**Kick-off: battery walking puppy**

The toy buyers want a battery-driven puppy that walks across the floor and barks, for children from three years who want a dog on a lead. We plan 200,000 a year.

**What it must do**
- Walk on smooth indoor floors at 0.1 to 0.2 m/s, with all four legs visibly stepping.
- Run on 3 V from two AA cells (IEC R6, up to 14.5 mm across and 50.5 mm long).
- Switch on and off while it stands on the floor.
- Take our leash, a 3 mm cord, at the front of the neck.

**Size and mass**
- It must fit the shelf box: at most 260 mm long, 150 mm wide and 200 mm high.
- It may weigh at most 450 g with cells, so that a small child can carry it.

**Safety and abuse**
- It must comply with EN 71-1 and EN 62115.
- Anything a child can grip (ears, nose, chin, tail, legs, leash point) must hold 90 N for 10 s with the body clamped.
- The cells may be reached only with a tool, and any fastener that locks them in must be captive.
- Children will shove it along the floor at up to 1.5 m/s, switched off or on, and lean on it as they do. The drive must survive.
- If it is held still while running, it must not overheat.

**Looks**
- Glossy pink and tan, with no seam along the back.

**Our factory**
- We are a toy moulder. Our presses run one colour per shot and we have no paint line.
- Assembly is by hand, with powered screwdrivers.

## Design

## What the floor and the child ask

Three cases size the toy:

- **Walking.** I take 36 mm wheels, which roll 113 mm a turn. At 0.15 m/s that is about 80 rpm.
- **A 90 N pull on any grip.** The worst lever is under the muzzle, 95 mm ahead of the front axle.
- **A shove at 1.5 m/s.** The wheels turn at 800 rpm and drive the gearing backwards.

## Legs that step without carrying

| Choice | Options | Decision |
|---|---|---|
| Support | Legs on the floor, or wheels behind the legs | Wheels. A 12 mm stroke gives about 24 mm a turn, so 0.1 m/s would need 250 rpm, and the toy would rock. |
| Driven axles | Both, or rear only | Rear. A train to the front would have to cross 85 mm, past the cells. |
| Reduction | Worm, two spur stages or three | Three. A worm locks when the toy is shoved. Two stages need wheels of about 72 teeth, 36 mm across at module 0.5, which would reach the floor. |
| Body | Left and right halves, or one shell on a belly pan | One shell. Halves put a seam along the back. |
| Switch | Belly or tail | Tail. A belly switch means picking the toy up. |

Each wheel carries a crank eye 6 mm from its axle. The leg's lower peg turns in the eye, and its upper peg, 42 mm higher, slides in an upright slot in the flank. The leg rises and falls 12 mm and rocks about 8° each way. Opposite flats on each axle's ends set the left and right cranks half a turn apart.

The sole lies 6.3 mm below the crank pin. Rocking drops the toes by up to 7.5 mm, so the least clearance is 18 − 6.3 − √(6² + 7.5²) ≈ 2 mm. Play in the pegs can take about 0.5 mm of that.

The floor turns the front axle, so front and rear steps drift out of phase. I accept that.

## From 5,000 rpm to a walk

The motor is a bought size 130, with 5,000 rpm free on 3 V. Its diode and shunt leave it about 90% of that.

- **Ratio:** 42/10 × 42/12 × 42/12 = 51.45.
- **Free speed:** 4,500 / 51.45 = 87 rpm, or 0.165 m/s.
- **Stall torque at the axle:** 1.5 mN m × 0.8 × 51.45 × 0.9³ = 45 mN m. The rated figure is 11 mN m.
- **Walking:** I estimate a need of 6 mN m, which gives 0.165 × (1 − 6/45) = 0.14 m/s.

The gears stand in one upright row over the rear axle. The case is 13 mm in radius round an axle 18 mm up, so 5 mm is left under it. That suits smooth floors, not deep carpet.

TPE tyres on the rear wheels give grip. The head brings the weight forward, and I estimate 27% of it on the rear wheels. At a friction of 0.8 they slip at 3.8 N × 0.27 × 0.8 × 18 mm ≈ 15 mN m, above the need.

## When the child is the motor

A child who leans on the toy while shoving it adds grip, and could strip the teeth. The second gear is therefore a notched cup that drives its pinion through four sprung arms. It lets go at about 90 mN m on the axle. The last gear's teeth then carry 90 / 10.5 = 8.6 N, or 8.6 / (3 × 0.5 × 0.35) ≈ 16 MPa in bending. Tolerances and friction may spread the release from 50 to 170 mN m, or up to 31 MPa in the teeth, still to be tested.

The motor's 45 mN m cannot slip this clutch, so the board guards against a stall: over 0.3 A for 2 s, it stops the motor until the toy is switched off and on. If the toy is held back on the floor, though, its wheels slip at 15 mN m, or at more if a child leans on it, and the motor runs on at anything from about 0.2 to 0.3 A, above its rated load. The board therefore also ends each run after 60 s, or about 8 m of walking, and a longer walk needs a restart at the switch. In that time the motor takes in at most 3 × 0.3 × 60 = 54 J, which warms its 17 g, mostly steel, by about 7 °C on average; the winding gets hotter. The heat test, at just under 0.3 A and with one restart after another, has to confirm the 60 s. At 1.5 m/s the motor spins at 41,000 rpm and generates 3 × 41,000 / 5,000 ≈ 25 V. A series diode keeps that off the rail, and a second diode and a capacitor lie across the motor.

## Holding a head by three posts

The head stands in the neck on three posts, each screwed from below. With 90 N up under the muzzle, it tips about the nape. Each front screw takes about 90 × 115 / (2 × 33.5) ≈ 155 N, or 4.6 MPa shear over 4.1 mm of full thread, without the screw's tapered point. A bulkhead from flank to flank and two beams carry the front cups. I estimate that the neck's deck gives 1 mm, still to be tested.

- **Paw, pulled sideways at the sole under the crank pin:** 90 × 48.3 / 42 = 103 N on the lower screw, and 7 MPa under its 7 mm washer head.
- **Leash eyelet:** a 3.5 mm bore, with about 13.8 mm² on each side, so 90 / 27.6 = 3.3 MPa. Pulled sideways by a cord round its outer limb, 7.6 mm out, its 7.5 × 4 mm root bends at 90 × 7.6 / 20 = 34 MPa, above HIPS's yield of about 20. It must be thickened to 6 mm, which brings this down to 15 MPa.

## Pieces in their own colours

At 200,000 a year and one colour a shot, each moulding gets its final colour in the press. The main shells have 1.5 mm walls and 1 to 1.5° of draft on the skins. Pegs behind glossy faces are slim and cored into the wall, against sink marks.

Each eye's lower half is drawn 12% short. At full height its recess would leave only about 0.3 mm of face over the muzzle, too thin to fill in the mould and apt to crack into sharp edges. The shorter eye lifts the recess's lower edge by 1.1 mm and leaves 0.3 + 1.1 × cos 22° ≈ 1.3 mm.

| Pieces | Material | Process and what it asks |
|---|---|---|
| Body shell, pan, door, tail, slider | HIPS, pink | Injection moulded. Slides form the flanks, and the overhanging chest is cored through the open neck. |
| Face, rear head, nose; muzzle | HIPS, tan; pink | Injection moulded, with a lip at the head's seam and a conical seat for the muzzle |
| Ears; four legs | PP, pink; tan | Injection moulded, open at the back |
| Wheels, five gears | Acetal | Injection moulded; plain bearings |
| Tyres | TPE | Injection moulded, stretched on |
| Gearbox halves | ABS | Injection moulded, parted through all four axes |
| Axles | C45 steel, nickel plated | Turned, flats milled, knurled |
| Contacts; cell springs | DC01; spring steel | Stamped; coiled |
| Board | FR4 | Two layers, parts on top; only its sockets are in the model yet |
| Eyes, collar band, tag | PVC film | Die-cut, 0.2 mm |

Bought: motor, switch, 20 mm speaker, connectors, gear pins, cells, 33 tapping screws of 2.6 × 8, and the door's M3 screw, insert and retainer.

## Cells, bark and eight leads

The cells lie across the belly, low and behind the front axle. Springs press on them with about 4 to 6 N. The door has two hooks and one M3 screw. A nylon retainer rides on the screw's waist: the screw draws back 6 mm and is free after 4, so it stays in the door.

The board stands over the battery box. A resettable fuse comes first, then the tail switch, which cuts everything. Four two-pin connectors of different series prevent a wrong plug. The speaker sits over a grille in the belly. No lead crosses a moving joint. The switch leads run under the back, with slack folded over the board.

## Building from the gearbox out

1. Lay motor, gears and rear axle in one gearbox half and close it.
2. Screw each leg's lower peg into its wheel, and a washer-head screw into its upper peg.
3. Build the head round the ears. Fit switch, tail and head to the body shell.
4. Fit contacts, speaker, gearbox and board to the pan. Push in the front axle and press on the wheels.
5. Plug in the switch and lower the body. The slots flare to 14 mm at the seam and gather the pegs. Drive four screws from below and one at the chest. Put in the cells, hook in the door and screw it shut.

For service the body lifts off with the switch still plugged in. The wheels are pressed on, so changing a leg means pulling a wheel.

## Verdict on each target

| Target | Result |
|---|---|
| 260 × 150 × 200 mm | Met: 236 × 130 × 177 |
| 450 g | To be weighed: budget 350 g, and a piece-by-piece estimate of about 390 g |
| 0.1 to 0.2 m/s | 0.14 calculated; to be tested |
| Stepping legs | Met, with about 1.5 mm under the toes once the pegs' play is taken up; front and rear drift in phase |
| 3 V, two AA | Met: the saddles are 14.7 mm across for 14.5, and a 50.5 mm cell leaves its spring 4.8 mm |
| Switch while standing | Met, in the tail |
| Bark | Not shown: the sound has still to be made, and its loudness measured against EN 71-1 |
| 3 mm leash | Met, 3.5 mm bore |
| 90 N for 10 s | Not met at the leash eyelet until it is thickened; the rest is to be tested. The neck's front corners, the wheels' press fits and a sideways pull at the toe tips are the doubtful places; their stresses and grip have to be worked out before release. |
| Cells behind a tool, captive lock | Met: one cross-recess screw, which stays in the door |
| Shove at 1.5 m/s | To be tested: clutch spread, and the motor at 41,000 rpm. Its maker must confirm that speed, or a freewheel is needed. The buyer has yet to name the leaning load, for which axles and gearbox feet must then be calculated. |
| Held still | Guarded by the 2 s cut-off if the wheels are blocked, and by the 60 s run limit if they slip; heat to be tested in both cases |
| EN 71-1, EN 62115 | To be tested. The face keeps about 1.3 mm between each eye and the muzzle, against sharp edges. |
| Colours, no back seam | Met by pieces moulded in colour and one shell over the back. Gloss isn't shown: it takes polished moulds and a glossy HIPS, judged on samples. |
| 200,000 a year, screwdriver assembly | Open. The screws suit the factory, but wheels and gears also need a press, the door's insert a hot tool, and leads and springs solder; I have yet to ask whether it can do these. The output depends on moulding and assembly times, not worked out yet. |

design.py (build123d, millimetres) builds the pieces and their assembly, and ends with product, the parts list, where each made piece names the folder of its shop programs. Its other words: bodies: what moves as one, the first standing still; joins: how the copies of a body hold; joints: a tree, each at 0 in the pose drawn; holds_by: the pair that keeps a setting, or hand, or load; flexible: thin and springy; loops: pins that close a linkage; couples: gears, screws, belts and cables; rolls: how it runs on the floor; cables: drawn only; order: each copy with the way it comes from, and how far; show: about six seconds of the product at work; along: threaded on before the wire is fixed; in_place: wound, tied or threaded where it sits; yearly: how many are made in a year; spec: the ratings, loads, sizes and flows of such a product; turn: leaves its place by turning; drives: what moves each axis. Part 1 of 3:

FILE: design.py
import math
from bisect import bisect
from collections import namedtuple
from functools import cache
from itertools import accumulate

from build123d import *

# The puppy is drawn with x forward, y to its left and z up, from the floor under its front axle. HEADING turns it to face -y.
HEADING = Rot(0, 0, -90)
SIDES = (1, -1)

# ---------------------------------------------------------------- mouldings and screws
WALL, RIB, THIN_RIB = 1.5, 1.2, 0.9
SKIN_DRAFT, DRAFT, BORE_DRAFT, LEAST_DRAFT = 1.5, 1, 0.7, 0.6
CORNER_R, ROOT_R, RIB_R = WALL / 2, 0.5, 0.4  # inside corners: between walls, at the roots of fittings, and where more would sink a glossy face
PLAY, SEAM_GAP = 0.2, 0.1
LIP_WALL, LIP_HIGH, LIP_GAP, LIP_R = 1, 2.5, 0.25, 0.2  # the step that sets one shell in the next
SCREW_D, SCREW_L, SCREW_PITCH, SCREW_HEAD_D, SCREW_HEAD_H = 2.6, 8, 1.17, 4.9, 2.2
PILOT_D, CLEAR_D, BOSS_D, TOWER_BORE, LEAD_IN = 2.15, 2.9, 5.5, 5.7, 0.3
PEG_D, PEG_DRAFT, PEG_RIB, PEG_RELIEF, PEG_SHOULDER = 5.2, 0.55, 0.85, 0.4, 5.5  # the slim posts behind glossy faces
PEG_FLANGE_D, CRANK_FLANGE_D, FLANGE_T = 10, 7, 0.7  # washer heads of the screws in them
LABEL_T = 0.2

# ---------------------------------------------------------------- sculpted shapes
# A skin is laid over blended lobes. u and v lie across the mould's pull, h along it. A lobe is a dome on a drafted skirt, or a hollow
# if its height is negative. full: its outline and its crown, 2 round and 3 full. turn: about h. lean: it rises along u.
# tilt: its own pull, toward u. twin: its blend with a mirror image across v = 0. flare: it widens along u. fade: so does its blend.
Lobe = namedtuple("Lobe", "at radii blend full turn lean tilt twin flare fade", defaults=(1, (2, 2), 0, 0, 0, 0, 0, 0))
Flat = namedtuple("Flat", "v h blend")  # a drafted plane that cuts the lobes before it

SEAM_Z, FLANK_Y, NECK_AT, NECK_TILT = 34, 43.5, (15.5, 0, 95), 35
BODY_LOBES = (
    Lobe((-87, 0, 76), (40, 44, 46), full=(2.5, 2.55)),  # rump
    Lobe((-48, 0, 60), (44, 42, 51), 24, (2.8, 2.4), lean=-5),  # back
    Lobe((-14, 0, 50), (33, 44.5, 45), 3, (4.5, 2.4)),  # brisket
    Lobe((-2, 0, 70), (45, 44, 26), 7, (2.9, 2.3), tilt=NECK_TILT),  # chest
    Lobe(NECK_AT, (41.6, 41.6, 10), 4, (2, 3), tilt=NECK_TILT),  # neck
    *(Flat(side * FLANK_Y, SEAM_Z, 4) for side in SIDES))
BODY_MIDDLE = -45
NECK = Plane(NECK_AT).rotated((0, NECK_TILT, 0))
COLLAR_R, COLLAR_HIGH, COLLAR_BEAD, BAND_TOP, BAND_WIDE, BAND_GAP = 43, 12.5, 2.6, 3.2, 8.5, 18
EYELET_AT, EYELET_D, EYELET_BORE, EYELET_T = (47, 0, -6.5), 11, 3.5, 4  # from the neck's middle
TAG_AT, TAG_TILT, TAG_D = (45, 0, -22.5), 9, 18  # from the neck's middle
LUG_X, LUG_Z, LUG_D, LUG_LONG = 25, 30.5, 8, 4
NECK_X, NECK_Y, NAPE_SCREW_X, NECK_POST, NECK_EAR_D = 13.5, 24, -10, 8.5, 11
NECK_SCREWS = ((NECK_X, NECK_Y), (NECK_X, -NECK_Y), (NAPE_SCREW_X, 0))
BULKHEAD_X, BULKHEAD_Z, BEAM_Z, STAY_RISE = 5, 76, 80, 61
THROAT, THROAT_RADII = Plane((12, 0, SEAM_Z)).rotated((0, 87, 0)), (31, 40.5)  # ahead of this plane the neck is open
BODY_SCREWS, SPIGOT_HIGH = [(x, side * y, z) for x, y, z in ((-45, 34.5, 71), (-108, 32.5, 81)) for side in SIDES], 2  # where pan and shell meet
CLIP_XS, CLIP_Y, CLIP_WIDE, CLIP_HIGH = (-88, -42), 6, 6, 6  # forks under the back for the switch's leads

# Tail: rows of height, middle and radius
TAIL_ROWS = ((96, -109.3, 14.4), (105, -109.4, 13.7), (114, -109.4, 13), (120, -109.3, 12.3), (126, -108.8, 11.3), (131, -107.9, 10.2), (136, -106.4, 9),
             (140, -104.8, 7.9), (143, -103.7, 6.7), (145.6, -103, 4.8), (147, -102.7, 2.5), (147.4, -102.7, 0.5))
TAIL_ROOM_ROWS = ((95, -109.3, 12.9), (105, -109.4, 12.2), (114, -109.4, 11.5), (120, -109.3, 10.8), (126, -108.8, 9.8), (131, -108, 8.7), (136, -106.7, 7.1),
                  (140, -105.3, 5.5), (143, -104, 3.9), (145, -103, 2.2))
TAIL_DECK = Plane((-96, 0, 121.2)).rotated((0, -14, 0))
TAIL_SCREW_X, TAIL_JOINT_Z, TAIL_PILOT, TAIL_WELL_Z, TAIL_RIB_Z = -113.5, 115.5, 19, 108, 108.8
HATCH_X, HATCH_Y, HATCH_LONG, HATCH_WIDE = -106.5, 6.2, 6.6, 5.2  # the switch's plug passes the tail's deck here
PANEL_X, PANEL_TOP, PANEL_WALL = -98.5, 132, 1.1  # the flat round the slider
WINDOW_Z, WINDOW_WIDE, WINDOW_HIGH = 126.5, 4, 7.2
SLIDER_WIDE, SLIDER_HIGH, SLIDER_DEEP, SLIDER_RIB = 3.6, 4.2, 3.7, 1.4
SLIDER_FLANGE, SLIDER_FLANGE_T = 5.6, 0.9
SWITCH_X, CRADLE_WALL = -105.8, 1
SWITCH_L, SWITCH_W, SWITCH_H, SWITCH_TRAVEL, SWITCH_PITCH, SWITCH_PIN = 8.5, 3.7, 3.5, 2, 2.5, 3.2
LEVER_L, LEVER_W, LEVER_H = 2, 1.5, 4

# Head: u up, v right, h forward
HEAD_PLANE = Plane((0, 0, 0), x_dir=(0, 0, 1), z_dir=(1, 0, 0))
HEAD_SEAM_X, HEAD_MIDDLE, HEAD_BACK = 26, 118, 46
HEAD_LOBES = (
    Lobe((127, 0, HEAD_SEAM_X), (50, 47, 48.5), full=(2.1, 2.9), lean=-3),  # skull
    Lobe((151, 16, 46), (17, 15, 21), 10, (2, 2.6), lean=-12, twin=8),  # brows
    Lobe((110, 0, HEAD_SEAM_X), (38, 45, 63), 14, (2.3, 2.6), lean=3),  # jowls
    Lobe((118, 0, 55), (19, 38, 39), 7, (3, 2.5)),  # cheeks
    Lobe((102, 0, 60), (22, 37, 36.5), 10, (2.3, 2.8), lean=17),  # chin
    Lobe((123, 0, 76), (12.5, 25, 24), 7, (2.7, 2.6), fade=0.4),  # snout
    Lobe((108, 0, 91), (12, 15, 12), 1.5, (2, 4), lean=14),  # lower lip
    Lobe((107, 0, 104.5), (8.5, 11.5, -4.5), 1.2, (2, 3), lean=14),  # mouth
    Lobe((119, 10, 89.5), (12, 14.5, 16), 4, (2.2, 2.5), lean=-8, twin=0.8, fade=0.8))  # upper lips
HEAD_SCREWS, HEAD_JOINT_X = ((131, 33), (131, -33)), 48
EAR_WEB_ANGLES, HEAD_WEB_X = (22, -48), HEAD_SEAM_X - 0.5
MUZZLE_APEX_Z, MUZZLE_X = 104, 80  # its seam lies on a cone from x = 0 through this outline
MUZZLE_OUTLINE = ((137, 0), (137.5, 9), (136, 17.5), (132, 24.5), (125, 28), (116, 31), (107, 34), (98, 36), (89, 37.5), (80, 39), (70, 39), (59, 38),
                  (48, 35), (40, 26), (37, 13), (36, 0))
MUZZLE_FLOOR = Plane((40, 0, 78)).rotated((0, 116, 0))
MUZZLE_SCREWS, MUZZLE_JOINT_X = ((116, 15.5), (116, -15.5)), 86
DIMPLES, DIMPLE_R, DIMPLE_DEEP = ((120.5, 15.5), (118, 9.5), (114, 13.5)), 1.4, 0.7
NOSE_Z = 127
NOSE_LOBES = (Lobe((NOSE_Z, 0, 100.5), (6.8, 8.8, 6), full=(2.3, 2.4), lean=-30, flare=0.4),)
NOSE_FLOOR_X = 92
NOSE_RIM_X = NOSE_FLOOR_X + CORNER_R
EYE_AT, EYE_YAW, EYE_PITCH, EYE_R, EYE_MARGIN = (68.9, 16.5, 148), 13.5, 21.5, 55, 0.6
EYE_OUTLINE = ((9, -14.5), (11.5, -10), (12.8, -2), (12.2, 5), (10, 10.5), (5.5, 14), (-1, 14.8), (-6.5, 12), (-10.5, 6), (-13, -2), (-13.5, -7), (-13, -10), (-9, -10.3),
               (-2.5, -11), (4.5, -13.2))
EYE_LOW = 0.88  # an eye's lower half is shortened to this share, which leaves a wall between its pocket and the muzzle's

# Left ear: u up, v forward, h out from its rim, which follows the head on an arc
EAR_PLANE = Plane((0, 0, 0), x_dir=(0, 0, 1), z_dir=(0, 1, 0))
EAR_Y, EAR_BEND_Z, EAR_BEND_R, EAR_MIDDLE = 50.5, 118, 96, (135, 24)
EAR_LOBES = (
    Lobe((121, 28.5, 1), (19, 22, 10), full=(2.1, 2.6)),
    Lobe((141, 20, 1), (27, 14, 10), 18, (2.1, 2.5), turn=6),
    Lobe((163, 25.5, 1), (9, 8.5, 7), 10, (2, 2.4), turn=30))
EAR_PEG_Z, EAR_PEG_Y, EAR_STOP_Y, EAR_PIN_Z, EAR_PIN_Y, EAR_PIN_D, EAR_RIB_LONG = 128, 44, 48.1, 156, 34, 4.2, 9

# Right legs, from the crank pin: u forward, v up, h out from the rim
LEG_Y, SOLE = 44.5, Flat(-6.3, 0, 4)
FRONT_LEG_LOBES = (
    Lobe((-8, 41, 2), (22, 22.5, 17), full=(2.1, 2.6)),  # shoulder
    Lobe((-4, 19, 2), (19, 28, 17.5), 14, (2.5, 3), turn=4),  # shin
    Lobe((15, 1, 4), (25, 16.5, 16), 10, (2.4, 3.2), turn=-11),  # instep
    Lobe((41, -2, -1), (12, 7.5, 7), 3, (2.4, 2.8)),  # inner toe
    Lobe((41, -3, 7), (13, 7.5, 7.5), 1.5, (2.4, 2.8), turn=-5),  # middle toe
    Lobe((36, -3, 12.5), (14, 7.5, 7.8), 1.5, (2.4, 2.6)),  # outer toe
    SOLE)
THIGH_LOBES = (
    Lobe((1, 43, 2), (29, 24, 17), full=(2.1, 2.4), turn=-36),
    Lobe((3, 29, 2), (24, 14, 16), 12, (2.6, 2.6), turn=-8))  # knee
REAR_FOOT_LOBES = (
    Lobe((-5, 10, 2), (13, 22, 14), full=(2.8, 2.8)),  # hock
    Lobe((10, 1, 3), (26, 13, 16), 7, (2.8, 3.2)),  # instep
    Lobe((30, -1, 0), (13, 8.5, 7), 3, (2.4, 2.8)),  # inner toe
    Lobe((28, -1, 7), (13, 8.5, 7.5), 1.5, (2.4, 2.8)),  # middle toe
    Lobe((23, -1, 12), (13, 8, 8), 1.5, (2.4, 2.8)),  # outer toe
    SOLE)
FRONT_LEG_MIDDLE, THIGH_MIDDLE, REAR_FOOT_MIDDLE, PAW_STEP_AT, PAW_STEP = (7, 2), (1, 41), (-1, 2), 22, 3
PEG_HIGH, PEG_END_Y, PEG_STOP_Y, FRONT_PEG_X = 42, 39.8, 43.5, -8
SLOT_WIDE, SLOT_MOUTH, SLOT_FLARE = 5.7, 14, 12
PAD_Y, PAD_Z, PAD_WIDE = 40.9, 38, 20  # the flank is 1 thicker round each slot
LEG_RIB_FROM, HEEL_RIB_LONG = 5, 10

# ---------------------------------------------------------------- running gear
WHEEL_D, WHEEL_WIDE, WHEEL_Y, REAR_X = 36, 8, 40.5, -85
AXLE_Z = WHEEL_D / 2
AXLE_D, AXLE_BORE, PRESS, HUB_D, HUB_Y = 3, 3.2, 0.05, 6.5, 30.8
FRONT_BORE = 3.3  # the front axle's knurl passes it
AXLE_L = 2 * (WHEEL_Y - WALL)
AXLE_FLAT, GEAR_SEAT_D, AXLE_COLLAR_D, AXLE_COLLAR_T = 2.5, 3.5, 4.5, 0.9
CRANK_R, CRANK_BORE, CRANK_EYE_D, CRANK_FLOAT = 6, 5.5, 8.4, 0.25
CRANK_END_Y = WHEEL_Y - WALL - CRANK_FLOAT
TYRE_T, TYRE_RIDGE, TYRE_STRETCH = 2, 0.5, 0.4

# Gearbox, from the rear axle: three greased spur stages in one upright row
MODULE, PRESSURE_ANGLE, SHIFT, TOOTH_PLAY = 0.5, 20, 0.35, 0.05
MOTOR_TEETH, PINION_TEETH, WHEEL_TEETH = 10, 12, 42
SECOND_Z = MODULE * (PINION_TEETH + WHEEL_TEETH) / 2
FIRST_Z = 2 * SECOND_Z
MOTOR_Z = FIRST_Z + MODULE * (MOTOR_TEETH + WHEEL_TEETH) / 2
STAGE, FIRST_STAGE = WHEEL_TEETH / PINION_TEETH, WHEEL_TEETH / MOTOR_TEETH
CASE_Y0, CASE_Y1, CASE_R = -1.5, 13.5, 11.5
FIRST_Y, SECOND_Y, AXLE_GEAR_Y, GEAR_WIDE, PINION_WIDE, GEAR_WEB, GEAR_HUB_D = 0.5, 4.8, 9, 3, 4.8, 1.6, 4.2
GEAR_PIN_D, GEAR_PIN_L, GATE_ROOM = 2, 20, 0.6
# Slip clutch in the second gear, its notches greased like the teeth: when the puppy is shoved along, it lets go at about 0.09 N m on the axle
CLUTCH_R, CLUTCH_HIGH, CLUTCH_WEB, CLUTCH_HUB_D, CLUTCH_SPOKE = 7.7, 2, 0.9, 8, 2.4
ARM_R, ARM_T, NUB_D, NOTCHES, NOTCH_RAMP = 7.05, 1.1, 2, 12, 30
FLANGE_Y, FLANGE_HIGH, GEARBOX_SCREWS, GEARBOX_DOWELS, GEARBOX_DOWEL_D = 26, 57, ((-19, 18), (21, 18), (-14, 53.5)), ((-12, 9), (20, 46)), 2.5
FOOT_X, FOOT_Y, FOOT_Z, FOOT_WIDE, FOOT_T = 15, 21, 2, 8, 2.4
GUSSET_LONG, GUSSET_TOP = 11, 13
MOTOR_D, MOTOR_FLATS, MOTOR_L, MOTOR_CAP, MOTOR_TAB_X, MOTOR_TAB_L = 20.1, 15.1, 25, 5, 6.6, 3  # size 130
MOTOR_BOSS_D, MOTOR_BOSS_H, MOTOR_REAR_D, MOTOR_REAR_H, MOTOR_SHAFT_D, MOTOR_SHAFT_L = 6.1, 1.6, 10, 2.3, 2, 8  # FA-130 outline
MOTOR_Y = CASE_Y0 - WALL
MOTOR_RPM, MOTOR_RATED, MOTOR_STALL, MESH_EFFICIENCY = 5000, 0.0003, 0.0015, 0.9  # the 6 V winding on 3 V; rpm without load, torques in N m
FEED_FREE, FEED_STALLED = 0.9, 0.8  # the share of the 3 V that reaches it behind its diode and shunt

# ---------------------------------------------------------------- belly
FLOOR_Z, TUB_Y, TUB_FRONT, TUB_FRONT_R, TUB_CORNER_R = 12, 30.5, 12, 11, 3
TUB_REAR, TUB_REAR_R, TUB_RUMP_R = -123, 20, 25
CELL_D, CELL_L, CELL_NUB_D, CELL_NUB = 14.3, 50.3, 5.1, 1.2  # AA, IEC R6
BOX_X, BOX_LONG, BOX_Y, BOX_ROOF, CELL_PITCH, CELL_Z = -21.5, 30, 28.3, 30.8, 15, 23.3
CELL_XS = (BOX_X + CELL_PITCH / 2, BOX_X - CELL_PITCH / 2)
CONTACT_T, CONTACT_WIDE, CONTACT_HIGH, PIP_D, PIP_HIGH = 0.3, 12, 12.5, 2.5, 0.7
TAB_X, TAB_WIDE, TAB_LONG, TAB_SLOT, LUG_HIGH, LUG_HOLE = 3, 3.2, 4, 0.6, 8, 1.2
GUIDE_LAP, SADDLE_Y, SADDLE_HIGH = 1.2, 18, 5
SPRING_D, SPRING_WIRE, SPRING_COILS, SPRING_FREE = 5, 0.5, 4, 8.3  # 3.8 to 6.1 N on cells of 49.2 to 50.5
CONTACT_Y, CONTACT_FOOT, TAB_Z = BOX_Y - CONTACT_T, BOX_ROOF - CONTACT_HIGH, BOX_ROOF + WALL
SPRING_L = 2 * CONTACT_Y - PIP_HIGH - CELL_L
DOOR_T, DOOR_LONG, DOOR_Y, DOOR_RIB, DOOR_BEAM = 2, 35, 28.5, 2, 4
DOOR_SCREW_X, DOOR_TAB, DOOR_BOSS_D, HOOK_Y, HOOK_WIDE, HOOK_REACH = -43, 18, 9, 18, 12, 3.2
DOOR_FRONT, DOOR_SEAT_Z = BOX_X + DOOR_LONG / 2, FLOOR_Z + DOOR_T + DOOR_RIB
DOOR_SCREW_D, DOOR_SCREW_L, DOOR_SCREW_HEAD_D, DOOR_SCREW_HEAD_H, DOOR_HOLE_D = 3, 12, 5.6, 2.4, 3.4  # M3 with the head of ISO 7045
DOOR_THREAD_L, DOOR_WAIST_D, RETAINER_D, RETAINER_T, RETAINER_ROOM = 4, 2.2, 6, 0.5, 5
INSERT_D, INSERT_L = 4, 4
INSERT_Z = DOOR_SEAT_Z + RETAINER_ROOM + WALL
SPEAKER_X, SPEAKER_LIFT, SPEAKER_FENCE, GRILLE_D, GRILLE_PITCH = -60, 1, 3, 2.4, 3.5
SPEAKER_D, SPEAKER_H, SPEAKER_RIM, SPEAKER_GASKET, SPEAKER_TRAY, SPEAKER_FLOOR, SPEAKER_CUP = 20, 4, 1.6, 0.5, 2, 14.6, 10
BOARD_Z, BOARD_LONG, BOARD_WIDE, BOARD_T, BOARD_R, BOARD_SCREW_Y = 39.5, 34, 44, 1.6, 2, 17
# Each lead has a two-pin connector of another series, so that no plug mates with a wrong socket. at: on the board. aside: the housing's middle from its pins.
Connector = namedtuple("Connector", "at pitch long wide high mated aside pin tail hole")
CONNECTORS = {
    "battery": Connector((12.5, 9), 2.5, 7.4, 5.75, 7, 9.8, -0.5, 0.64, 3.4, 1),  # JST XH
    "switch": Connector((-12.5, 9), 2, 5.9, 4.5, 6, 8, -0.55, 0.6, 3.4, 0.75),  # JST PH
    "motor": Connector((-12.5, -9), 1.5, 4.5, 3.5, 4.5, 5.6, -0.45, 0.5, 2.7, 0.73),  # JST ZH
    "speaker": Connector((-12.5, 0), 1.25, 4.25, 3.2, 4.2, 5.4, 0.45, 0.32, 2.3, 0.5)}  # Molex PicoBlade
LEAD_D = 1

UP = (Align.CENTER, Align.CENTER, Align.MIN)
DOWN = (Align.CENTER, Align.CENTER, Align.MAX)


# ================================================================ skins
def slope(degrees):
    return math.tan(math.radians(degrees))


def blended(a, b, width):
    return min(a, b) - width / 6 * max(1 - abs(a - b) / width, 0) ** 3


def laid_on(lobe):
    """What one lobe or flat does to the distance from the skin."""
    skirt = slope(SKIN_DRAFT)
    if isinstance(lobe, Flat):
        return lambda so_far, u, v, h: -blended(-so_far, (lobe.v - v) * math.copysign(1, lobe.v) - skirt * (h - lobe.h), lobe.blend)
    (u0, v0, h0), (a, b, c), (n, m), rise = lobe.at, lobe.radii, lobe.full, slope(lobe.lean)
    cos_turn, sin_turn, cos_tilt, sin_tilt = (f(math.radians(t)) for t in (lobe.turn, lobe.tilt) for f in (math.cos, math.sin))

    def outside(u, v, h):
        u, v, h = u - u0, v - v0, h - h0
        u, h = u * cos_tilt - h * sin_tilt, u * sin_tilt + h * cos_tilt
        h -= u * rise
        wide = b * math.exp(lobe.flare * u / a)
        p, q, w = abs(u * cos_turn + v * sin_turn) / a + 1e-9, abs(v * cos_turn - u * sin_turn) / wide + 1e-9, max(h / c, 1e-9)
        r = (p ** n + q ** n) ** (1 / n)
        k = (r ** m + w ** m) ** (1 / m)
        steep = math.hypot((r / k) ** (m - 1) * math.hypot((p / r) ** (n - 1) / a, (q / r) ** (n - 1) / wide), (w / k) ** (m - 1) / c)
        return (k - 1) / steep + skirt * (h if c > 0 else -h)

    def added(so_far, u, v, h):
        d = blended(outside(u, v, h), outside(u, -v, h), lobe.twin) if lobe.twin else outside(u, v, h)
        width = lobe.blend * (1 + lobe.fade * math.tanh(2 * (u - u0) / a))
        return blended(so_far, d, width) if c > 0 else -blended(-so_far, d, width)
    return added


def sculpted(lobes, base=lambda u: 0):
    """How far a point lies outside the skin over these lobes; base lifts them along u."""
    steps = [laid_on(lobe) for lobe in lobes]

    def distance(u, v, h):
        d, h = 1000, h - base(u)
        for step in steps:
            d = step(d, u, v, h)
        return d
    return distance


def ear_rim(z):
    return EAR_Y - EAR_BEND_R + math.sqrt(EAR_BEND_R ** 2 - max(z - EAR_BEND_Z, 0) ** 2)


def neck_z(x):
    return NECK_AT[2] - (x - NECK_AT[0]) * slope(NECK_TILT)


def barrel(x, y, z):
    """The body's skin, as far as it can be cored from below."""
    return max(BODY(x, y, z), BODY(x, y, SEAM_Z) + slope(DRAFT) * (z - SEAM_Z))


def throat(x, y, z):
    """The overhanging chest's skin, as far as it lies under the neck's opening."""
    long, wide = THROAT_RADII
    mouth = (math.hypot((x - NECK_AT[0]) / long, y / wide) - 1) * long - WALL
    return -blended(-BODY(x, y, min(z, neck_z(x) - 4)), -mouth, 2)


BODY, HEAD, NOSE, FRONT_LEG, THIGH, REAR_FOOT = map(sculpted, (BODY_LOBES, HEAD_LOBES, NOSE_LOBES, FRONT_LEG_LOBES, THIGH_LOBES, REAR_FOOT_LOBES))
EAR = sculpted(EAR_LOBES, ear_rim)


def reach(shape, start, way, wall=0):
    """Where a line from inside meets the skin, or the face that lies wall under it."""
    spot = lambda t: tuple(s + t * w for s, w in zip(start, way))
    off = lambda t: shape(*spot(t)) + wall
    a, b, off_a, off_b = 0, 0.8, off(0), off(0.8)
    while off_b < 0:
        a, off_a, b, off_b = b, off_b, b * 1.2, off(b * 1.2)
    while abs(off_b) > 1e-3 and abs(b - a) > 1e-6:
        t = b - off_b * (b - a) / (off_b - off_a)
        off_t = off(t)
        a, off_a = (b, off_b) if off_t * off_b < 0 else (a, off_a / 2)
        b, off_b = t, off_t
    return spot(b)


def headroom(shape, start):
    """The free length along the pull, from a point inside to the wall."""
    return reach(shape, start, (0, 0, 1), WALL)[2] - start[2]


def evenly(path, count, trials):
    """count points at even steps along path(0 to 1), without its end."""
    spots = [path(k / trials) for k in range(trials + 1)]
    run = [0, *accumulate(map(math.dist, spots, spots[1:]))]
    steps = [(bisect(run, s := run[-1] * k / count) - 1, s) for k in range(count)]
    return [path((i + (s - run[i]) / (run[i + 1] - run[i])) / trials) for i, s in steps]


def rim(shape, foot, wall=0, around=96):
    """The skin's contour at the level of foot."""
    return evenly(lambda t: reach(shape, foot, (-5 * math.cos(math.tau * t), -5 * math.sin(math.tau * t), 0), wall), around, 3 * around)


def loop(points, plane=Plane.XY):
    """A smooth closed curve through the points; a long one in four arcs."""
    p, n = [plane.from_local_coords(point) for point in points], len(points)
    if n < 60:
        return Wire([Edge.make_spline(p, periodic=True, parameters=list(range(n + 1)))])
    way = lambda k: (p[(k + 1) % n] - p[k - 1]) * 2 / 3 - (p[(k + 2) % n] - p[k - 2]) / 12
    arcs = [[k % n for k in range(quarter * n // 4, (quarter + 1) * n // 4 + 1)] for quarter in range(4)]
    return Wire([Edge.make_spline([p[k] for k in arc], [way(arc[0]), way(arc[-1])], parameters=list(range(len(arc))), scale=False) for arc in arcs])


def lofted(contours, plane=Plane.XY):
    return Solid.make_loft([loop(points, plane) for points in contours], ruled=len(contours) == 2)


def grown(outline, by):
    """A closed outline that runs anticlockwise, moved outward."""
    normals = [Vector(b[1] - a[1], a[0] - b[0]).normalized() for a, b in zip(outline[-1:] + outline[:-1], outline[1:] + outline[:1])]
    return [(p[0] + n.X * by, p[1] + n.Y * by) for p, n in zip(outline, normals)]


def tapered(outline, h0, h1, draft, plane=Plane.XY):
    """A prism on a curved outline, which grows from h0 to h1 by draft."""
    return lofted([[(u, v, h) for u, v in grown(outline, abs(h - h0) * slope(draft))] for h in (h0, h1)], plane)


@cache
def skin(shape, foot, crown, wall, around, rings, plane=None):
    """The solid under the skin, lofted from the level of foot up to the point that lies toward crown; with wall, the room inside it."""
    top = reach(shape, foot, [c - f for c, f in zip(crown, foot)], wall)
    way = lambda spot, t: [(s - f) * math.cos(t * math.pi / 2) + (p - f) * math.sin(t * math.pi / 2) for s, p, f in zip(spot, top, foot)]
    ribs = [evenly(lambda t: reach(shape, foot, way(spot, t), wall), rings, rings) for spot in rim(shape, foot, wall, around)]
    contours = [[Vector(p) for p in ring] for ring in zip(*ribs)]
    last = [p - Vector(top) for p in contours[-1]]
    up = sum((a.cross(b) for a, b in zip(last, last[1:] + last[:1])), Vector()).normalized()
    return lofted(contours + [[Vector(top) + (p - up * p.dot(up)) / 5 for p in last]], plane or Plane.XY)


# ================================================================ features that the mouldings share
def turned(*corners):
    """A solid of revolution about z, from the corners (radius, z) of its section."""
    with BuildPart() as solid:
        with BuildSketch(Plane.XZ):
            with BuildLine():
                Polyline(*corners, close=True)
            make_face()
        revolve(axis=Axis.Z)
    return solid.part


def corners(part, sense=1):
    """The sharp inside corners of a solid; with sense -1 its outside ones, which on a room become the inside corners of the shell round it."""
    sides = {}
    for face in part.faces():
        for edge in face.edges():
            sides.setdefault(edge, []).append(face)
    turn = lambda edge, a, b: b.normal_at(edge @ 0.5).cross(a.normal_at(edge @ 0.5)).dot(edge % 0.5)
    return ShapeList(edge for edge, faces in sides.items() if len(faces) == 2 and sense * turn(edge, *faces) > 0.2)


def round_boss(edge):
    """Whether an edge runs round a boss's root, and not round the floor of its hole."""
    return edge.is_closed and edge.length > math.pi * PEG_D


def post(d, long, draft=DRAFT):
    """d across at its free end, on z = 0, and growing toward its root."""
    return turned((0, 0), (d / 2, 0), (d / 2 + long * slope(draft), long), (0, long))


def boss(long, deep, d=BOSS_D, draft=DRAFT, bore_draft=BORE_DRAFT):
    """A post with a screw's hole cored deep into its free end."""
    r = PILOT_D / 2
    return turned((0, deep), (r - deep * slope(bore_draft), deep), (r, LEAD_IN), (r + LEAD_IN, 0), (d / 2 - LEAD_IN, 0), (d / 2, LEAD_IN),
                  (d / 2 + long * slope(draft), long), (0, long))


def pilot(deep):
    """A screw's cored hole, from its mouth on z = 0."""
    return post(PILOT_D, deep, -BORE_DRAFT)


def hole_room(shape, start):
    """How deep a screw's hole can be cored, from a point inside a skin to its wall."""
    return min(headroom(shape, (start[0] + PILOT_D / 2 * math.cos(k), start[1] + PILOT_D / 2 * math.sin(k), start[2])) for k in range(6))


def wall_boss(shape, start):
    """A boss from a point inside a skin up into its wall, cored down to the wall's level."""
    deep = hole_room(shape, start)
    return Pos(start) * boss(deep + 15, deep - 0.3)


def slant_boss(shape, start):
    """A slim boss that meets the wall at a slant. It is cored right up to the wall, so that the outside doesn't sink."""
    deep = headroom(shape, start) + 8
    return Pos(start) * boss(deep + WALL, deep, PEG_D, PEG_DRAFT, PEG_DRAFT)


def peg(shape, start, d=PEG_D):
    """A slim post behind a glossy face. It is cored into the wall, so that the face doesn't sink."""
    deep = hole_room(shape, start) + PEG_RELIEF - 0.1
    return Pos(start) * boss(deep + 15, deep, d, PEG_DRAFT, PEG_DRAFT)


def peg_relief(shape, start):
    """A dish that thins the wall round a peg's root, for the same end."""
    r = PEG_D / 2 + 0.9
    ring = [Vector(reach(shape, tuple(Vector(start) + Vector(r, 0).rotate(Axis.Z, 45 * k)), (0, 0, 1), WALL - PEG_RELIEF)) for k in range(8)]
    up = (ring[0] - ring[4]).cross(ring[2] - ring[6]).normalized()
    floor = Vector(start) + Vector(0, 0, min((spot - Vector(start)).dot(up) for spot in ring) / up.Z)
    return Plane(floor, z_dir=up) * turned((0, 0), (r, 0), (r + 1.5, -1.5), (r, -2.5), (0, -2.5))


def peg_ribs(longs, high):
    """Ribs round a peg, a quarter turn apart, from z = 0 up into the wall."""
    with BuildPart() as ribs:
        with BuildSketch():
            for k, long in enumerate(longs):
                with Locations(Rot(0, 0, 90 * k) * Pos(PEG_D / 2 - 0.7, 0)):
                    Rectangle(long - PEG_D / 2 + 0.7, PEG_RIB, align=(Align.MIN, Align.CENTER))
        extrude(amount=high, taper=-PEG_DRAFT)
    return ribs.part


def rib_slope(rise):
    """What is left of a peg's ribs near it: a shoulder on z = 0, from which their edges climb by rise."""
    return turned((0, 0), (PEG_SHOULDER, 0), (PEG_SHOULDER + 1.5 * rise, rise), (0, rise))


def tower(long):
    """The outside of a screw well whose floor meets a boss at z = 0."""
    return post(TOWER_BORE + 2 * RIB, long)


def tower_bore(long):
    return Pos(0, 0, WALL) * post(TOWER_BORE, long)


def across(x=0, y=0, z=0, side=1):
    """A place whose z points to that side of the puppy, and whose x points up."""
    return Plane((x, y, z), x_dir=(0, 0, 1), z_dir=(0, side, 0)).location


def along(x=0, y=0, z=0, way=1):
    """A place whose z points forward or back, and whose x points up."""
    return Plane((x, y, z), x_dir=(0, 0, 1), z_dir=(way, 0, 0)).location


# ================================================================ body and tail
TAG = Plane(NECK.location * Location(TAG_AT, (0, 90 - TAG_TILT, 0)))
EYELET = NECK.location * Location(EYELET_AT, (90, 0, 0))
PEG_XS = (FRONT_PEG_X, REAR_X)
SLOT_TOP = AXLE_Z + CRANK_R + PEG_HIGH + 1
NECK_CUPS = [Pos(x, y, neck_z(x) - NECK_POST - WALL) for x, y in NECK_SCREWS]


def body_skin(shape, wall=0):
    return skin(shape, (BODY_MIDDLE, 0, SEAM_Z - bool(wall)), (BODY_MIDDLE - 5, 0, 110), wall, 108, 54)


def tail_skin(rows):
    profile = Edge.make_spline([Vector(row) for row in rows])
    return Solid.make_loft([Wire.make_circle(r, Plane((x, 0, z), x_dir=(-1, 0, 0), z_dir=(0, 0, 1))) for z, x, r in (profile @ (k / 35) for k in range(36))])


def switch_cradle():
    """Two channels on the tail's stump that the switch slides into, and a tongue that closes the window's foot."""
    low, long, wide = WINDOW_Z - SWITCH_L / 2, SWITCH_H + PLAY, SWITCH_W + PLAY
    with BuildPart() as cradle:
        with BuildSketch(Plane.XY.offset(low + SWITCH_L)):
            Rectangle(long + 2 * CRADLE_WALL, wide + 2 * CRADLE_WALL)
        extrude(amount=-SWITCH_L - 6, taper=-LEAST_DRAFT)
        with Locations((0, 0, WINDOW_Z - WINDOW_HIGH / 2)):
            Box(PANEL_X - SWITCH_X - SWITCH_H / 2, WINDOW_WIDE - PLAY, 4, align=(Align.MIN, Align.CENTER, Align.MAX))
        with BuildSketch(Plane.XY.offset(low)):
            Rectangle(long, wide)
            Rectangle(long + 2 * CRADLE_WALL + 1, LEVER_W + 2 * PLAY)
        extrude(amount=SWITCH_L + 1, taper=-LEAST_DRAFT, mode=Mode.SUBTRACT)
    return Pos(SWITCH_X + SWITCH_H / 2) * cradle.part


def collar():
    with BuildPart() as ring:
        with BuildSketch(Plane.XZ):
            with BuildLine():
                Polyline((COLLAR_R, 0), (0, 0), (0, -COLLAR_HIGH), (COLLAR_R, -COLLAR_HIGH), (COLLAR_R, -COLLAR_BEAD))
                SagittaArc((COLLAR_R, 0), (COLLAR_R, -COLLAR_BEAD), 0.7)
            make_face()
        revolve(axis=Axis.Z)
    return NECK * ring.part


def eyelet():
    with BuildPart() as ring:
        with BuildSketch(Plane.XZ):
            with Locations(((EYELET_D + EYELET_BORE) / 4, 0)):
                RectangleRounded((EYELET_D - EYELET_BORE) / 2, EYELET_T, 1.2)
        revolve(axis=Axis.Z)
    return EYELET * ring.part


def chest_lug():
    with BuildPart() as lug:
        with BuildSketch(Plane.YZ.offset(LUG_X)):
            with Locations((0, LUG_Z + 3)):
                SlotCenterToCenter(6, LUG_D, rotation=90)
        extrude(amount=LUG_LONG, taper=DRAFT)
        with Locations(along(LUG_X + WALL, 0, LUG_Z)):
            add(post(TOWER_BORE, LUG_LONG), mode=Mode.SUBTRACT)
            Cylinder(CLEAR_D / 2, 2 * LUG_LONG, mode=Mode.SUBTRACT)
    return lug.part


def chest_room():
    """It is cored from above, through the neck: each contour lies inside the one over it."""
    ways, step, contours = [Vector(-1, 0).rotate(Axis.Z, 5 * k) for k in range(72)], 3, []
    radii = [math.inf] * len(ways)
    for z in range(SEAM_Z + 24 * step, SEAM_Z - step, -step):
        middle = Vector(THROAT.origin.X - 5, 0, z)
        radii = [min(r - step * slope(DRAFT), math.dist(tuple(middle), reach(throat, tuple(middle), tuple(way), WALL))) for r, way in zip(radii, ways)]
        contours.append([middle + way * r for r, way in zip(radii, ways)])
    with BuildPart() as room:
        add(lofted(contours[::-1]))
        split(bisect_by=THROAT, keep=Keep.TOP)
    return room.part


def flank_pads():
    """They bear the washer heads of the legs' screws."""
    with BuildPart() as pads:
        with BuildSketch(Plane.XY.offset(PAD_Z)):
            with Locations(*[(x, side * (PAD_Y + 3)) for x in PEG_XS for side in SIDES]):
                Rectangle(PAD_WIDE, 6)
        extrude(amount=TAIL_WELL_Z - PAD_Z, taper=-SKIN_DRAFT)
    return pads.part


def tail_ribs():
    """They tie the well of the tail's screw to the rump."""
    with BuildPart() as ribs:
        with BuildSketch(Plane.XY.offset(TAIL_RIB_Z)):
            with Locations((TAIL_SCREW_X, 0)):
                with PolarLocations(TOWER_BORE / 2, 3, 90, 270):
                    Rectangle(20, THIN_RIB, align=(Align.MIN, Align.CENTER))
        extrude(amount=12, taper=-LEAST_DRAFT)
    return ribs.part


def neck_beams(keep):
    """Two beams run from the nape to the bulkhead (Keep.BOTTOM), and on from it as stays to the front cups (Keep.TOP)."""
    with BuildPart() as beams:
        with BuildSketch(Plane.XY.offset(BEAM_Z)):
            with Locations(*[(NECK_X - TOWER_BORE / 2 - 0.3, side * NECK_Y) for side in SIDES]):
                Rectangle(COLLAR_R, RIB, align=(Align.MAX, Align.CENTER))
        extrude(amount=40, taper=-LEAST_DRAFT)
        split(bisect_by=NECK.offset(-COLLAR_HIGH - 5), keep=Keep.TOP)
        split(bisect_by=Plane((BULKHEAD_X, 0, BEAM_Z)).rotated((0, -STAY_RISE, 0)), keep=Keep.TOP)
        split(bisect_by=Plane.YZ.offset(BULKHEAD_X), keep=keep)
    return beams.part


def neck_frame():
    """A bulkhead from flank to flank and two beams from the nape carry the neck's front cups."""
    with BuildPart() as ears:
        with BuildSketch(Plane.XY.offset(BULKHEAD_Z)):
            with Locations(*[((NECK_X + BULKHEAD_X) / 2, side * NECK_Y) for side in SIDES]):
                SlotCenterToCenter(NECK_X - BULKHEAD_X, NECK_EAR_D)
        extrude(amount=40)
        split(bisect_by=NECK.offset(-WALL), keep=Keep.TOP)
    with BuildPart() as frame:
        with BuildSketch(Plane.XY.offset(BULKHEAD_Z)):
            with Locations((BULKHEAD_X, 0)):
                Rectangle(RIB, 2 * COLLAR_R)
        extrude(amount=30, taper=-LEAST_DRAFT)
        add([neck_beams(Keep.BOTTOM), ears.part, *(cup * tower(2 * NECK_POST) for cup in NECK_CUPS)])
    return frame.part


CLIPS = [(x, CLIP_Y, reach(barrel, (x, CLIP_Y, SEAM_Z + 1), (0, 0, 1), WALL)[2] - CLIP_HIGH) for x in CLIP_XS]


def lead_clip():
    """The switch's two leads are pushed into its slot, one over the other."""
    with BuildPart() as fork:
        with BuildSketch():
            Rectangle(THIN_RIB, CLIP_WIDE)
        extrude(amount=CLIP_HIGH + 2, taper=-LEAST_DRAFT)
        with BuildSketch(Plane.YZ):
            half = ((LEAD_D, 0), (LEAD_D / 2 + 0.05, 1), (LEAD_D / 2, CLIP_HIGH - 1.5))
            Polygon(*half, *((-y, z) for y, z in half[::-1]), align=None)
        extrude(amount=RIB, both=True, mode=Mode.SUBTRACT)
    return fork.part


def under_decks(edge):
    """Whether an edge lies under the neck's deck or the tail's, and clear of the throat's shut-off at the flanks."""
    x, y, z = edge @ 0.5
    return BULKHEAD_Z - PLAY < z < neck_z(x) - WALL and not (x > BULKHEAD_X and abs(y) > NECK_Y + NECK_EAR_D and z > NECK_AT[2])


def body_room():
    with BuildPart() as stump:
        add(tail_skin(TAIL_ROOM_ROWS))
        split(bisect_by=TAIL_DECK.offset(-WALL), keep=Keep.BOTTOM)
    with BuildPart() as room:
        add(body_skin(barrel, WALL))
        split(bisect_by=THROAT, keep=Keep.BOTTOM)
        split(bisect_by=NECK.offset(-WALL), keep=Keep.BOTTOM)
        add([stump.part, chest_room()])
        add([neck_frame(), Pos(TAIL_SCREW_X, 0, TAIL_WELL_Z) * tower(12)], mode=Mode.SUBTRACT)
        fillet(corners(room.part, -1).filter_by(under_decks), CORNER_R)
        add([neck_beams(Keep.TOP), tail_ribs(), *(Pos(clip) * lead_clip() for clip in CLIPS)], mode=Mode.SUBTRACT)
        fillet(corners(room.part, -1).filter_by(under_decks), RIB_R)
        add([slant_boss(barrel, joint) for joint in BODY_SCREWS], mode=Mode.SUBTRACT)
        fillet(corners(room.part, -1).filter_by(under_decks).filter_by(round_boss), RIB_R)
        add(flank_pads(), mode=Mode.SUBTRACT)
        with Locations(Location((TAIL_SCREW_X, 0, TAIL_JOINT_Z), (180, 0, 0))):
            add(tower_bore(12))
        with Locations((SWITCH_X + SWITCH_H / 2, 0, WINDOW_Z - SWITCH_L / 2 - WALL)):
            Box(SWITCH_H - PLAY, SWITCH_W - PLAY, 5, align=DOWN)
    return room.part


def cup_mouth(edge):
    x, y, _ = edge @ 0.5
    return any(math.dist((x, y), cup) < TOWER_BORE / 2 + ROOT_R for cup in NECK_SCREWS)


def make_body_shell():
    with BuildPart() as openings:
        with BuildSketch(Plane.XZ.offset(-FLANK_Y - 2)):  # upright slots for the legs' pegs, whose flared mouths gather them as the shell comes down
            with Locations(*[(x, SLOT_TOP - 25) for x in PEG_XS]):
                SlotCenterToCenter(50, SLOT_WIDE, rotation=90)
            with Locations(*[(x, SEAM_Z) for x in PEG_XS]):
                Polygon((-SLOT_MOUTH / 2, 0), (SLOT_MOUTH / 2, 0), (SLOT_WIDE / 2, SLOT_FLARE), (-SLOT_WIDE / 2, SLOT_FLARE), align=None)
        extrude(amount=FLANK_Y + 2 - HUB_Y)
        mirror(about=Plane.XZ)
        with Locations(*NECK_CUPS):
            add(tower_bore(2 * NECK_POST))
            Cylinder(CLEAR_D / 2, 3 * WALL)
        with Locations((TAIL_SCREW_X, 0, TAIL_JOINT_Z)):
            add(post(TOWER_BORE, 4))
            Cylinder(CLEAR_D / 2, 4, align=DOWN)
        with BuildSketch(Plane.XY.offset(TAIL_JOINT_Z - 1)):
            with Locations((HATCH_X, HATCH_Y)):
                RectangleRounded(HATCH_LONG, HATCH_WIDE, 0.5)
        extrude(amount=6)
    with BuildPart() as stump:
        add(tail_skin(TAIL_ROWS))
        split(bisect_by=TAIL_DECK, keep=Keep.BOTTOM)
        add(switch_cradle())
    with BuildPart() as shell:
        add(body_skin(BODY))
        split(bisect_by=NECK.offset(-COLLAR_BEAD * 2), keep=Keep.BOTTOM)
        add([collar(), eyelet(), stump.part, chest_lug(), TAG * turned((0, 0), (TAG_D / 2 + 0.5, 0), (TAG_D / 2 + 3.5, -3), (0, -3))])
        add(body_room(), mode=Mode.SUBTRACT)
        add(openings.part, mode=Mode.SUBTRACT)
        fillet(shell.faces().filter_by(NECK).sort_by(NECK.location.z_axis)[-1].edges().filter_by(cup_mouth), CORNER_R)  # room for the roots of the head's posts
    return shell.part


def tail_panel():
    """The flat recess round the switch's slider."""
    with BuildPart() as panel:
        with BuildSketch(Plane.XZ):
            Polygon((PANEL_X, PANEL_TOP), (PANEL_X, TAIL_JOINT_Z), (PANEL_X + 6, TAIL_JOINT_Z), (PANEL_X + 6, PANEL_TOP + 3), align=None)
        extrude(amount=12, both=True, taper=-DRAFT)
    return panel.part


def make_tail():
    with BuildPart() as room:
        add(tail_skin(TAIL_ROOM_ROWS))
        split(bisect_by=Plane((PANEL_X - PANEL_WALL, 0, TAIL_DECK.origin.Z), z_dir=(1, 0, slope(LEAST_DRAFT))), keep=Keep.BOTTOM)
        with Locations((TAIL_SCREW_X, 0, TAIL_JOINT_Z - 10)):
            Box(10, RIB, 50, align=(Align.MAX, Align.CENTER, Align.MIN), mode=Mode.SUBTRACT)
        with Locations((TAIL_SCREW_X, 0, TAIL_JOINT_Z)):
            add(post(BOSS_D, 30), mode=Mode.SUBTRACT)
        with Locations((SWITCH_X + SWITCH_H / 2, 0, WINDOW_Z + SWITCH_L / 2 + SEAM_GAP)):  # holds the switch down
            add(post(2.5, 15), mode=Mode.SUBTRACT)
    with BuildPart() as tail:
        add(tail_skin(TAIL_ROWS))
        split(bisect_by=TAIL_DECK.offset(SEAM_GAP), keep=Keep.TOP)
        add([room.part, tail_panel()], mode=Mode.SUBTRACT)
        with Locations((TAIL_SCREW_X, 0, TAIL_JOINT_Z)):
            Cylinder(BOSS_D / 2 - 0.05, 3, align=UP)
            add(pilot(TAIL_PILOT), mode=Mode.SUBTRACT)
        with Locations((SWITCH_X + SWITCH_H + 1.5, 0, WINDOW_Z + WINDOW_HIGH / 2)):
            Box(8, WINDOW_WIDE, 15, align=(Align.MIN, Align.CENTER, Align.MAX), mode=Mode.SUBTRACT)
    return tail.part


SLIDER_SOCKET = LEVER_H - CRADLE_WALL - 0.4


def make_switch_slider():
    with BuildPart() as slider:
        Box(SLIDER_HIGH, SLIDER_FLANGE, SLIDER_FLANGE_T, align=UP)
        Box(SLIDER_HIGH, SLIDER_WIDE, SLIDER_DEEP, align=UP)
        with BuildSketch(Plane.XZ):
            with Locations((0, SLIDER_DEEP - 0.1)):
                with GridLocations(SLIDER_RIB, 0, 3, 1):
                    Circle(0.5)
        extrude(amount=SLIDER_WIDE / 2, both=True)
        Box(LEVER_L + PLAY, LEVER_W + PLAY, SLIDER_SOCKET, align=UP, mode=Mode.SUBTRACT)  # slips over the lever; its flange lies behind the window
    return slider.part


# ================================================================ head
def head_skin(wall=0, around=96, rings=54):
    return skin(HEAD, (HEAD_MIDDLE, 0, HEAD_SEAM_X - bool(wall)), (NOSE_Z, 0, 100), wall, around, rings, HEAD_PLANE)


def head_rim(wall=0):
    return [p[:2] for p in rim(HEAD, (HEAD_MIDDLE, 0, HEAD_SEAM_X), wall)]


def muzzle_seat(grow):
    """The conical pocket in the face that the muzzle lies in."""
    outline = [*MUZZLE_OUTLINE, *((u, -v) for u, v in MUZZLE_OUTLINE[-2:0:-1])]
    outline = outline[len(MUZZLE_OUTLINE) - 1:] + outline[:len(MUZZLE_OUTLINE) - 1]
    section = lambda x: [(MUZZLE_APEX_Z + (u - MUZZLE_APEX_Z) * x / MUZZLE_X, v * x / MUZZLE_X) for u, v in outline]
    with BuildPart() as seat:
        add(lofted([[(u, v, x) for u, v in grown(section(x), grow * 1.1)] for x in (30, 125)], HEAD_PLANE))
        split(bisect_by=MUZZLE_FLOOR.offset(-grow), keep=Keep.TOP)
    return seat.part


def eye_plane(side):
    x, y, z = EYE_AT
    return Plane(Pos(x, side * y, z) * Rot(0, 0, side * EYE_YAW) * Rot(0, -EYE_PITCH, 0) * Plane.YZ.location)


def eye_outline(low=EYE_LOW):
    return [(a, b * low if b < 0 else b) for a, b in EYE_OUTLINE]


def eye_seat(grow):
    """The shallow pocket of the left eye: its floor is a cylinder, so that a flat label lies on it. Its backing keeps the outline's full height."""
    edge = [eye_plane(1).from_local_coords((a, b, math.sqrt(EYE_R ** 2 - a * a) - EYE_R)) for a, b in eye_outline(1 if grow else EYE_LOW)]
    with BuildPart() as seat:
        add(tapered(grown([(p.Z, -p.Y) for p in edge], EYE_MARGIN + grow), EYE_AT[0] - 14, EYE_AT[0] + 12, DRAFT, HEAD_PLANE))
        with Locations(eye_plane(1).offset(-EYE_R)):
            Cylinder(EYE_R - grow, 80, rotation=(90, 0, 0), mode=Mode.SUBTRACT)
        if grow:
            fillet(seat.faces().filter_by(GeomType.CYLINDER).edges(), grow)
    return seat.part


def eye_seats(grow):
    seat = eye_seat(grow)
    return [seat, seat.mirror(Plane.XZ)]


EAR_PEGS = ((EAR_PEG_Y, EAR_PEG_Z, PEG_D), (EAR_PIN_Y, EAR_PIN_Z, EAR_PIN_D))


def ear_holes(play=SEAM_GAP):
    """Split by the head's seam, they hold the ears' pegs."""
    return [across(HEAD_SEAM_X, side * (y - 1), z, side) * post(d + play, 12) for side in SIDES for y, z, d in EAR_PEGS]


def ear_pads(way):
    """Flats inside the head, ahead of or behind its seam, that bear the washer heads of the ears' screws."""
    with BuildPart() as pads:
        with BuildSketch(Plane.YZ.offset(HEAD_SEAM_X - way / 2)):
            with Locations(*[(side * (EAR_PEG_Y + SEAM_GAP + 3), EAR_PEG_Z) for side in SIDES]):
                Rectangle(6, PEG_FLANGE_D - 2)
        extrude(amount=way * 30, taper=-LEAST_DRAFT)
    return pads.part


MUZZLE_JOINTS = [along(MUZZLE_JOINT_X, -v, u, -1) for u, v in MUZZLE_SCREWS]
HEAD_JOINTS = [along(HEAD_JOINT_X, -v, u, -1) for u, v in HEAD_SCREWS]


def make_face_shell():
    with BuildPart() as pocket:
        add(muzzle_seat(0))
        fillet(pocket.faces().filter_by(MUZZLE_FLOOR).edges(), CORNER_R)
        add([joint * tower(40) for joint in MUZZLE_JOINTS], mode=Mode.SUBTRACT)
        fillet(pocket.edges(Select.NEW), CORNER_R)
        with Locations(*MUZZLE_JOINTS):
            Cylinder(CLEAR_D / 2, 3 * WALL)
    with BuildPart() as backing:
        add(muzzle_seat(WALL))
        fillet(backing.faces().filter_by(MUZZLE_FLOOR).edges(), CORNER_R + WALL)
    with BuildPart() as room:
        add(head_skin(WALL))
        add([backing.part, *eye_seats(WALL)], mode=Mode.SUBTRACT)
        fillet(corners(room.part, -1).filter_by_position(Axis.X, HEAD_SEAM_X, NOSE_FLOOR_X), CORNER_R)
        add([HEAD_PLANE * slant_boss(HEAD, (u, v, HEAD_JOINT_X)) for u, v in HEAD_SCREWS], mode=Mode.SUBTRACT)
        fillet(corners(room.part, -1).filter_by(round_boss), RIB_R)
        add([joint * tower_bore(40) for joint in MUZZLE_JOINTS])
        add(ear_pads(1), mode=Mode.SUBTRACT)
    with BuildPart() as face:
        add(head_skin())
        split(bisect_by=NECK.offset(SEAM_GAP), keep=Keep.TOP)
        add([pocket.part, *eye_seats(0), *ear_holes()], mode=Mode.SUBTRACT)
        add(room.part, mode=Mode.SUBTRACT)
    return face.part


def head_dome(outline, deep, first=0):
    """The back of the head, over the seam's contour; outline(angle) gives that contour for each ring."""
    rings = []
    for k in range(18):
        angle = math.radians(first + (87 - first) * k / 17)
        size = math.cos(angle) - slope(SKIN_DRAFT) * math.sin(angle)
        rings.append([(HEAD_MIDDLE + (u - HEAD_MIDDLE) * size, v * size, HEAD_SEAM_X - deep * math.sin(angle)) for u, v in outline(angle)])
    return lofted(rings, HEAD_PLANE)

def make_head_shell():
    outer, inner, lip = head_rim(), head_rim(WALL), head_rim(WALL + LIP_GAP + LIP_WALL)
    thickened = lambda angle: [tuple(a + (b - a) * math.cos(min(3 * angle, math.pi / 2)) ** 2 for a, b in zip(p, q)) for p, q in zip(inner, lip)]
    with BuildPart() as webs:  # they tie each ear's seat to a screw well, and the wells to each other and to the floor over each of the neck's posts
        with BuildSketch(Plane.YZ.offset(HEAD_WEB_X)):
            with Locations(*[Location((y, z), 90 + math.copysign(90 - angle, -y)) for z, y in HEAD_SCREWS for angle in EAR_WEB_ANGLES]):
                with Locations((TOWER_BORE / 2, 0)):
                    Rectangle(20, THIN_RIB, align=(Align.MIN, Align.CENTER))
        extrude(amount=-35, taper=-LEAST_DRAFT)
        well_z, well_y = HEAD_SCREWS[0]
        with BuildSketch(Plane.YZ.offset(HEAD_WEB_X)):
            with Locations((0, well_z)):
                Rectangle(2 * well_y - TOWER_BORE, THIN_RIB)
                with GridLocations(NECK_Y, 0, 3, 1):
                    Rectangle(THIN_RIB, well_z - neck_z(HEAD_SEAM_X), align=(Align.CENTER, Align.MAX))
        extrude(amount=-HEAD_BACK, taper=-LEAST_DRAFT)
    with BuildPart() as room:
        add(head_dome(thickened, HEAD_BACK - WALL, -4))
        split(bisect_by=NECK.offset(WALL), keep=Keep.TOP)
        add([joint * tower(70) for joint in HEAD_JOINTS], mode=Mode.SUBTRACT)
        add(webs.part, mode=Mode.SUBTRACT)
        fillet(corners(room.part, -1).filter_by_position(Axis.X, -HEAD_BACK, HEAD_SEAM_X), CORNER_R)
        add(ear_pads(-1), mode=Mode.SUBTRACT)
    with BuildPart() as posts:  # they stand in the neck's cups
        add([cup * Pos(0, 0, WALL) * boss(2 * NECK_POST, SCREW_L - 0.7) for cup in NECK_CUPS])
        split(bisect_by=NECK, keep=Keep.BOTTOM)
    with BuildPart() as shell:
        add(head_dome(lambda angle: outer, HEAD_BACK))
        add(tapered(head_rim(WALL + LIP_GAP), HEAD_SEAM_X - 1, HEAD_SEAM_X + LIP_HIGH, -DRAFT, HEAD_PLANE))
        fillet(shell.edges(Select.NEW), LIP_R)
        split(bisect_by=NECK, keep=Keep.TOP)
        add(room.part, mode=Mode.SUBTRACT)
        add([joint * tower(HEAD_JOINT_X - HEAD_SEAM_X) for joint in HEAD_JOINTS])
        add(posts.part)
        fillet(shell.faces().filter_by(NECK).edges().filter_by(cup_mouth), ROOT_R)
        add([*(joint * tower_bore(70) for joint in HEAD_JOINTS), *ear_holes()], mode=Mode.SUBTRACT)
        with Locations(*HEAD_JOINTS):
            Cylinder(CLEAR_D / 2, 3 * WALL, mode=Mode.SUBTRACT)
        with BuildSketch(Plane.YZ.offset(HEAD_SEAM_X)):  # the lip stops short of the ears' pegs and screws
            for y, z, d in EAR_PEGS:
                with Locations((y + 2, z), (-y - 2, z)):
                    Rectangle(9, d + PEG_FLANGE_D - PEG_D + 1)
        extrude(amount=LIP_HIGH, mode=Mode.SUBTRACT)
    return shell.part


def nose_pocket(grow):
    outline = [p[:2] for p in rim(NOSE, (NOSE_Z, 0, NOSE_FLOOR_X), 0, 60)]
    with BuildPart() as pocket:
        add(tapered(grown(outline, SEAM_GAP + grow), NOSE_FLOOR_X - grow, NOSE_FLOOR_X + 22, DRAFT, HEAD_PLANE))
        fillet(pocket.faces().sort_by(Axis.X)[0].edges(), CORNER_R + grow)
    return pocket.part


@cache
def muzzle_outside():
    dimples = [reach(HEAD, (u, side * v, MUZZLE_X), (0, 0, 1), DIMPLE_DEEP - DIMPLE_R) for u, v in DIMPLES for side in SIDES]
    with BuildPart() as muzzle:
        add(head_skin(0, 132, 90))
        add(muzzle_seat(-SEAM_GAP), mode=Mode.INTERSECT)
        split(bisect_by=NECK.offset(SEAM_GAP), keep=Keep.TOP)
        add(nose_pocket(0), mode=Mode.SUBTRACT)
        with Locations(*[HEAD_PLANE.from_local_coords(p) for p in dimples]):
            Sphere(DIMPLE_R, mode=Mode.SUBTRACT)
    return muzzle.part


@cache
def muzzle_room():
    with BuildPart() as room:
        add(head_skin(WALL))
        add(nose_pocket(WALL), mode=Mode.SUBTRACT)
        fillet(corners(room.part, -1).filter_by_position(Axis.X, MUZZLE_JOINT_X, NOSE_FLOOR_X + 22), CORNER_R)
        add([HEAD_PLANE * wall_boss(HEAD, (u, v, MUZZLE_JOINT_X)) for u, v in MUZZLE_SCREWS], mode=Mode.SUBTRACT)
        fillet(corners(room.part, -1).filter_by(round_boss), RIB_R)
        with Locations(along(NOSE_FLOOR_X, 0, NOSE_Z, -1)):
            Cylinder(CLEAR_D / 2, 2 * WALL, align=UP)
    return room.part


def make_muzzle():
    with BuildPart() as muzzle:
        add(muzzle_outside())
        add(muzzle_room(), mode=Mode.SUBTRACT)
    return muzzle.part


def make_nose():
    """It stands on its boss; its rim stops short of the pocket's rounded corner."""
    foot, crown = (NOSE_Z, 0, NOSE_FLOOR_X), (NOSE_Z, 0, 105)
    with BuildPart() as room:
        add(skin(NOSE, (NOSE_Z, 0, NOSE_FLOOR_X - 1), crown, RIB, 36, 18, HEAD_PLANE))
        with Locations(along(NOSE_RIM_X, 0, NOSE_Z)):
            Box(40, 40, 3, align=DOWN)
        add(HEAD_PLANE * wall_boss(NOSE, foot), mode=Mode.SUBTRACT)
    with BuildPart() as nose:
        add(skin(NOSE, foot, crown, 0, 36, 18, HEAD_PLANE))
        add(room.part, mode=Mode.SUBTRACT)
    return nose.part


def inside_ear_rim(lift=0):
    """All that lies on the head's side of the left ear's rim."""
    top, low = EAR_BEND_Z + 70, EAR_BEND_Z - 40
    with BuildPart() as beyond:
        with BuildSketch(Plane.YZ):
            with BuildLine():
                Polyline((ear_rim(top) + lift, top), (0, top), (0, low), (EAR_Y + lift, low), (EAR_Y + lift, EAR_BEND_Z))
                TangentArc((EAR_Y + lift, EAR_BEND_Z), (ear_rim(top) + lift, top), tangent=(0, 1))
            make_face()
        extrude(amount=100, both=True)
    return beyond.part


def make_left_ear():
    crown = (*EAR_MIDDLE, 60)
    foot, rise = (EAR_PEG_Z, HEAD_SEAM_X, EAR_PEG_Y), 6
    with BuildPart() as ribs:  # they brace the peg, and stop on the head
        with Locations((0, 0, rise)):
            Cylinder(2 * EAR_RIB_LONG, 20, align=UP)
        add(rib_slope(rise))
        add(peg_ribs([EAR_RIB_LONG] * 4, 20), mode=Mode.INTERSECT)
    with BuildPart() as posts:
        add(Location((*foot[:2], EAR_STOP_Y), (0, 0, 45)) * ribs.part)
        add([peg(EAR, foot), peg(EAR, (EAR_PIN_Z, HEAD_SEAM_X, EAR_PIN_Y), EAR_PIN_D)])
    with BuildPart() as hollow:
        add(inside_ear_rim())
        add(skin(EAR, (*EAR_MIDDLE, 29), crown, WALL, 64, 30, EAR_PLANE))
        add(EAR_PLANE * peg_relief(EAR, foot))
        add(EAR_PLANE * posts.part, mode=Mode.SUBTRACT)
    with BuildPart() as ear:
        add(skin(EAR, (*EAR_MIDDLE, 30), crown, 0, 64, 30, EAR_PLANE))
        add(hollow.part, mode=Mode.SUBTRACT)
    return ear.part


def make_right_ear():
    with BuildPart() as ear:
        mirror(make_left_ear(), about=Plane.XZ)
    return ear.part
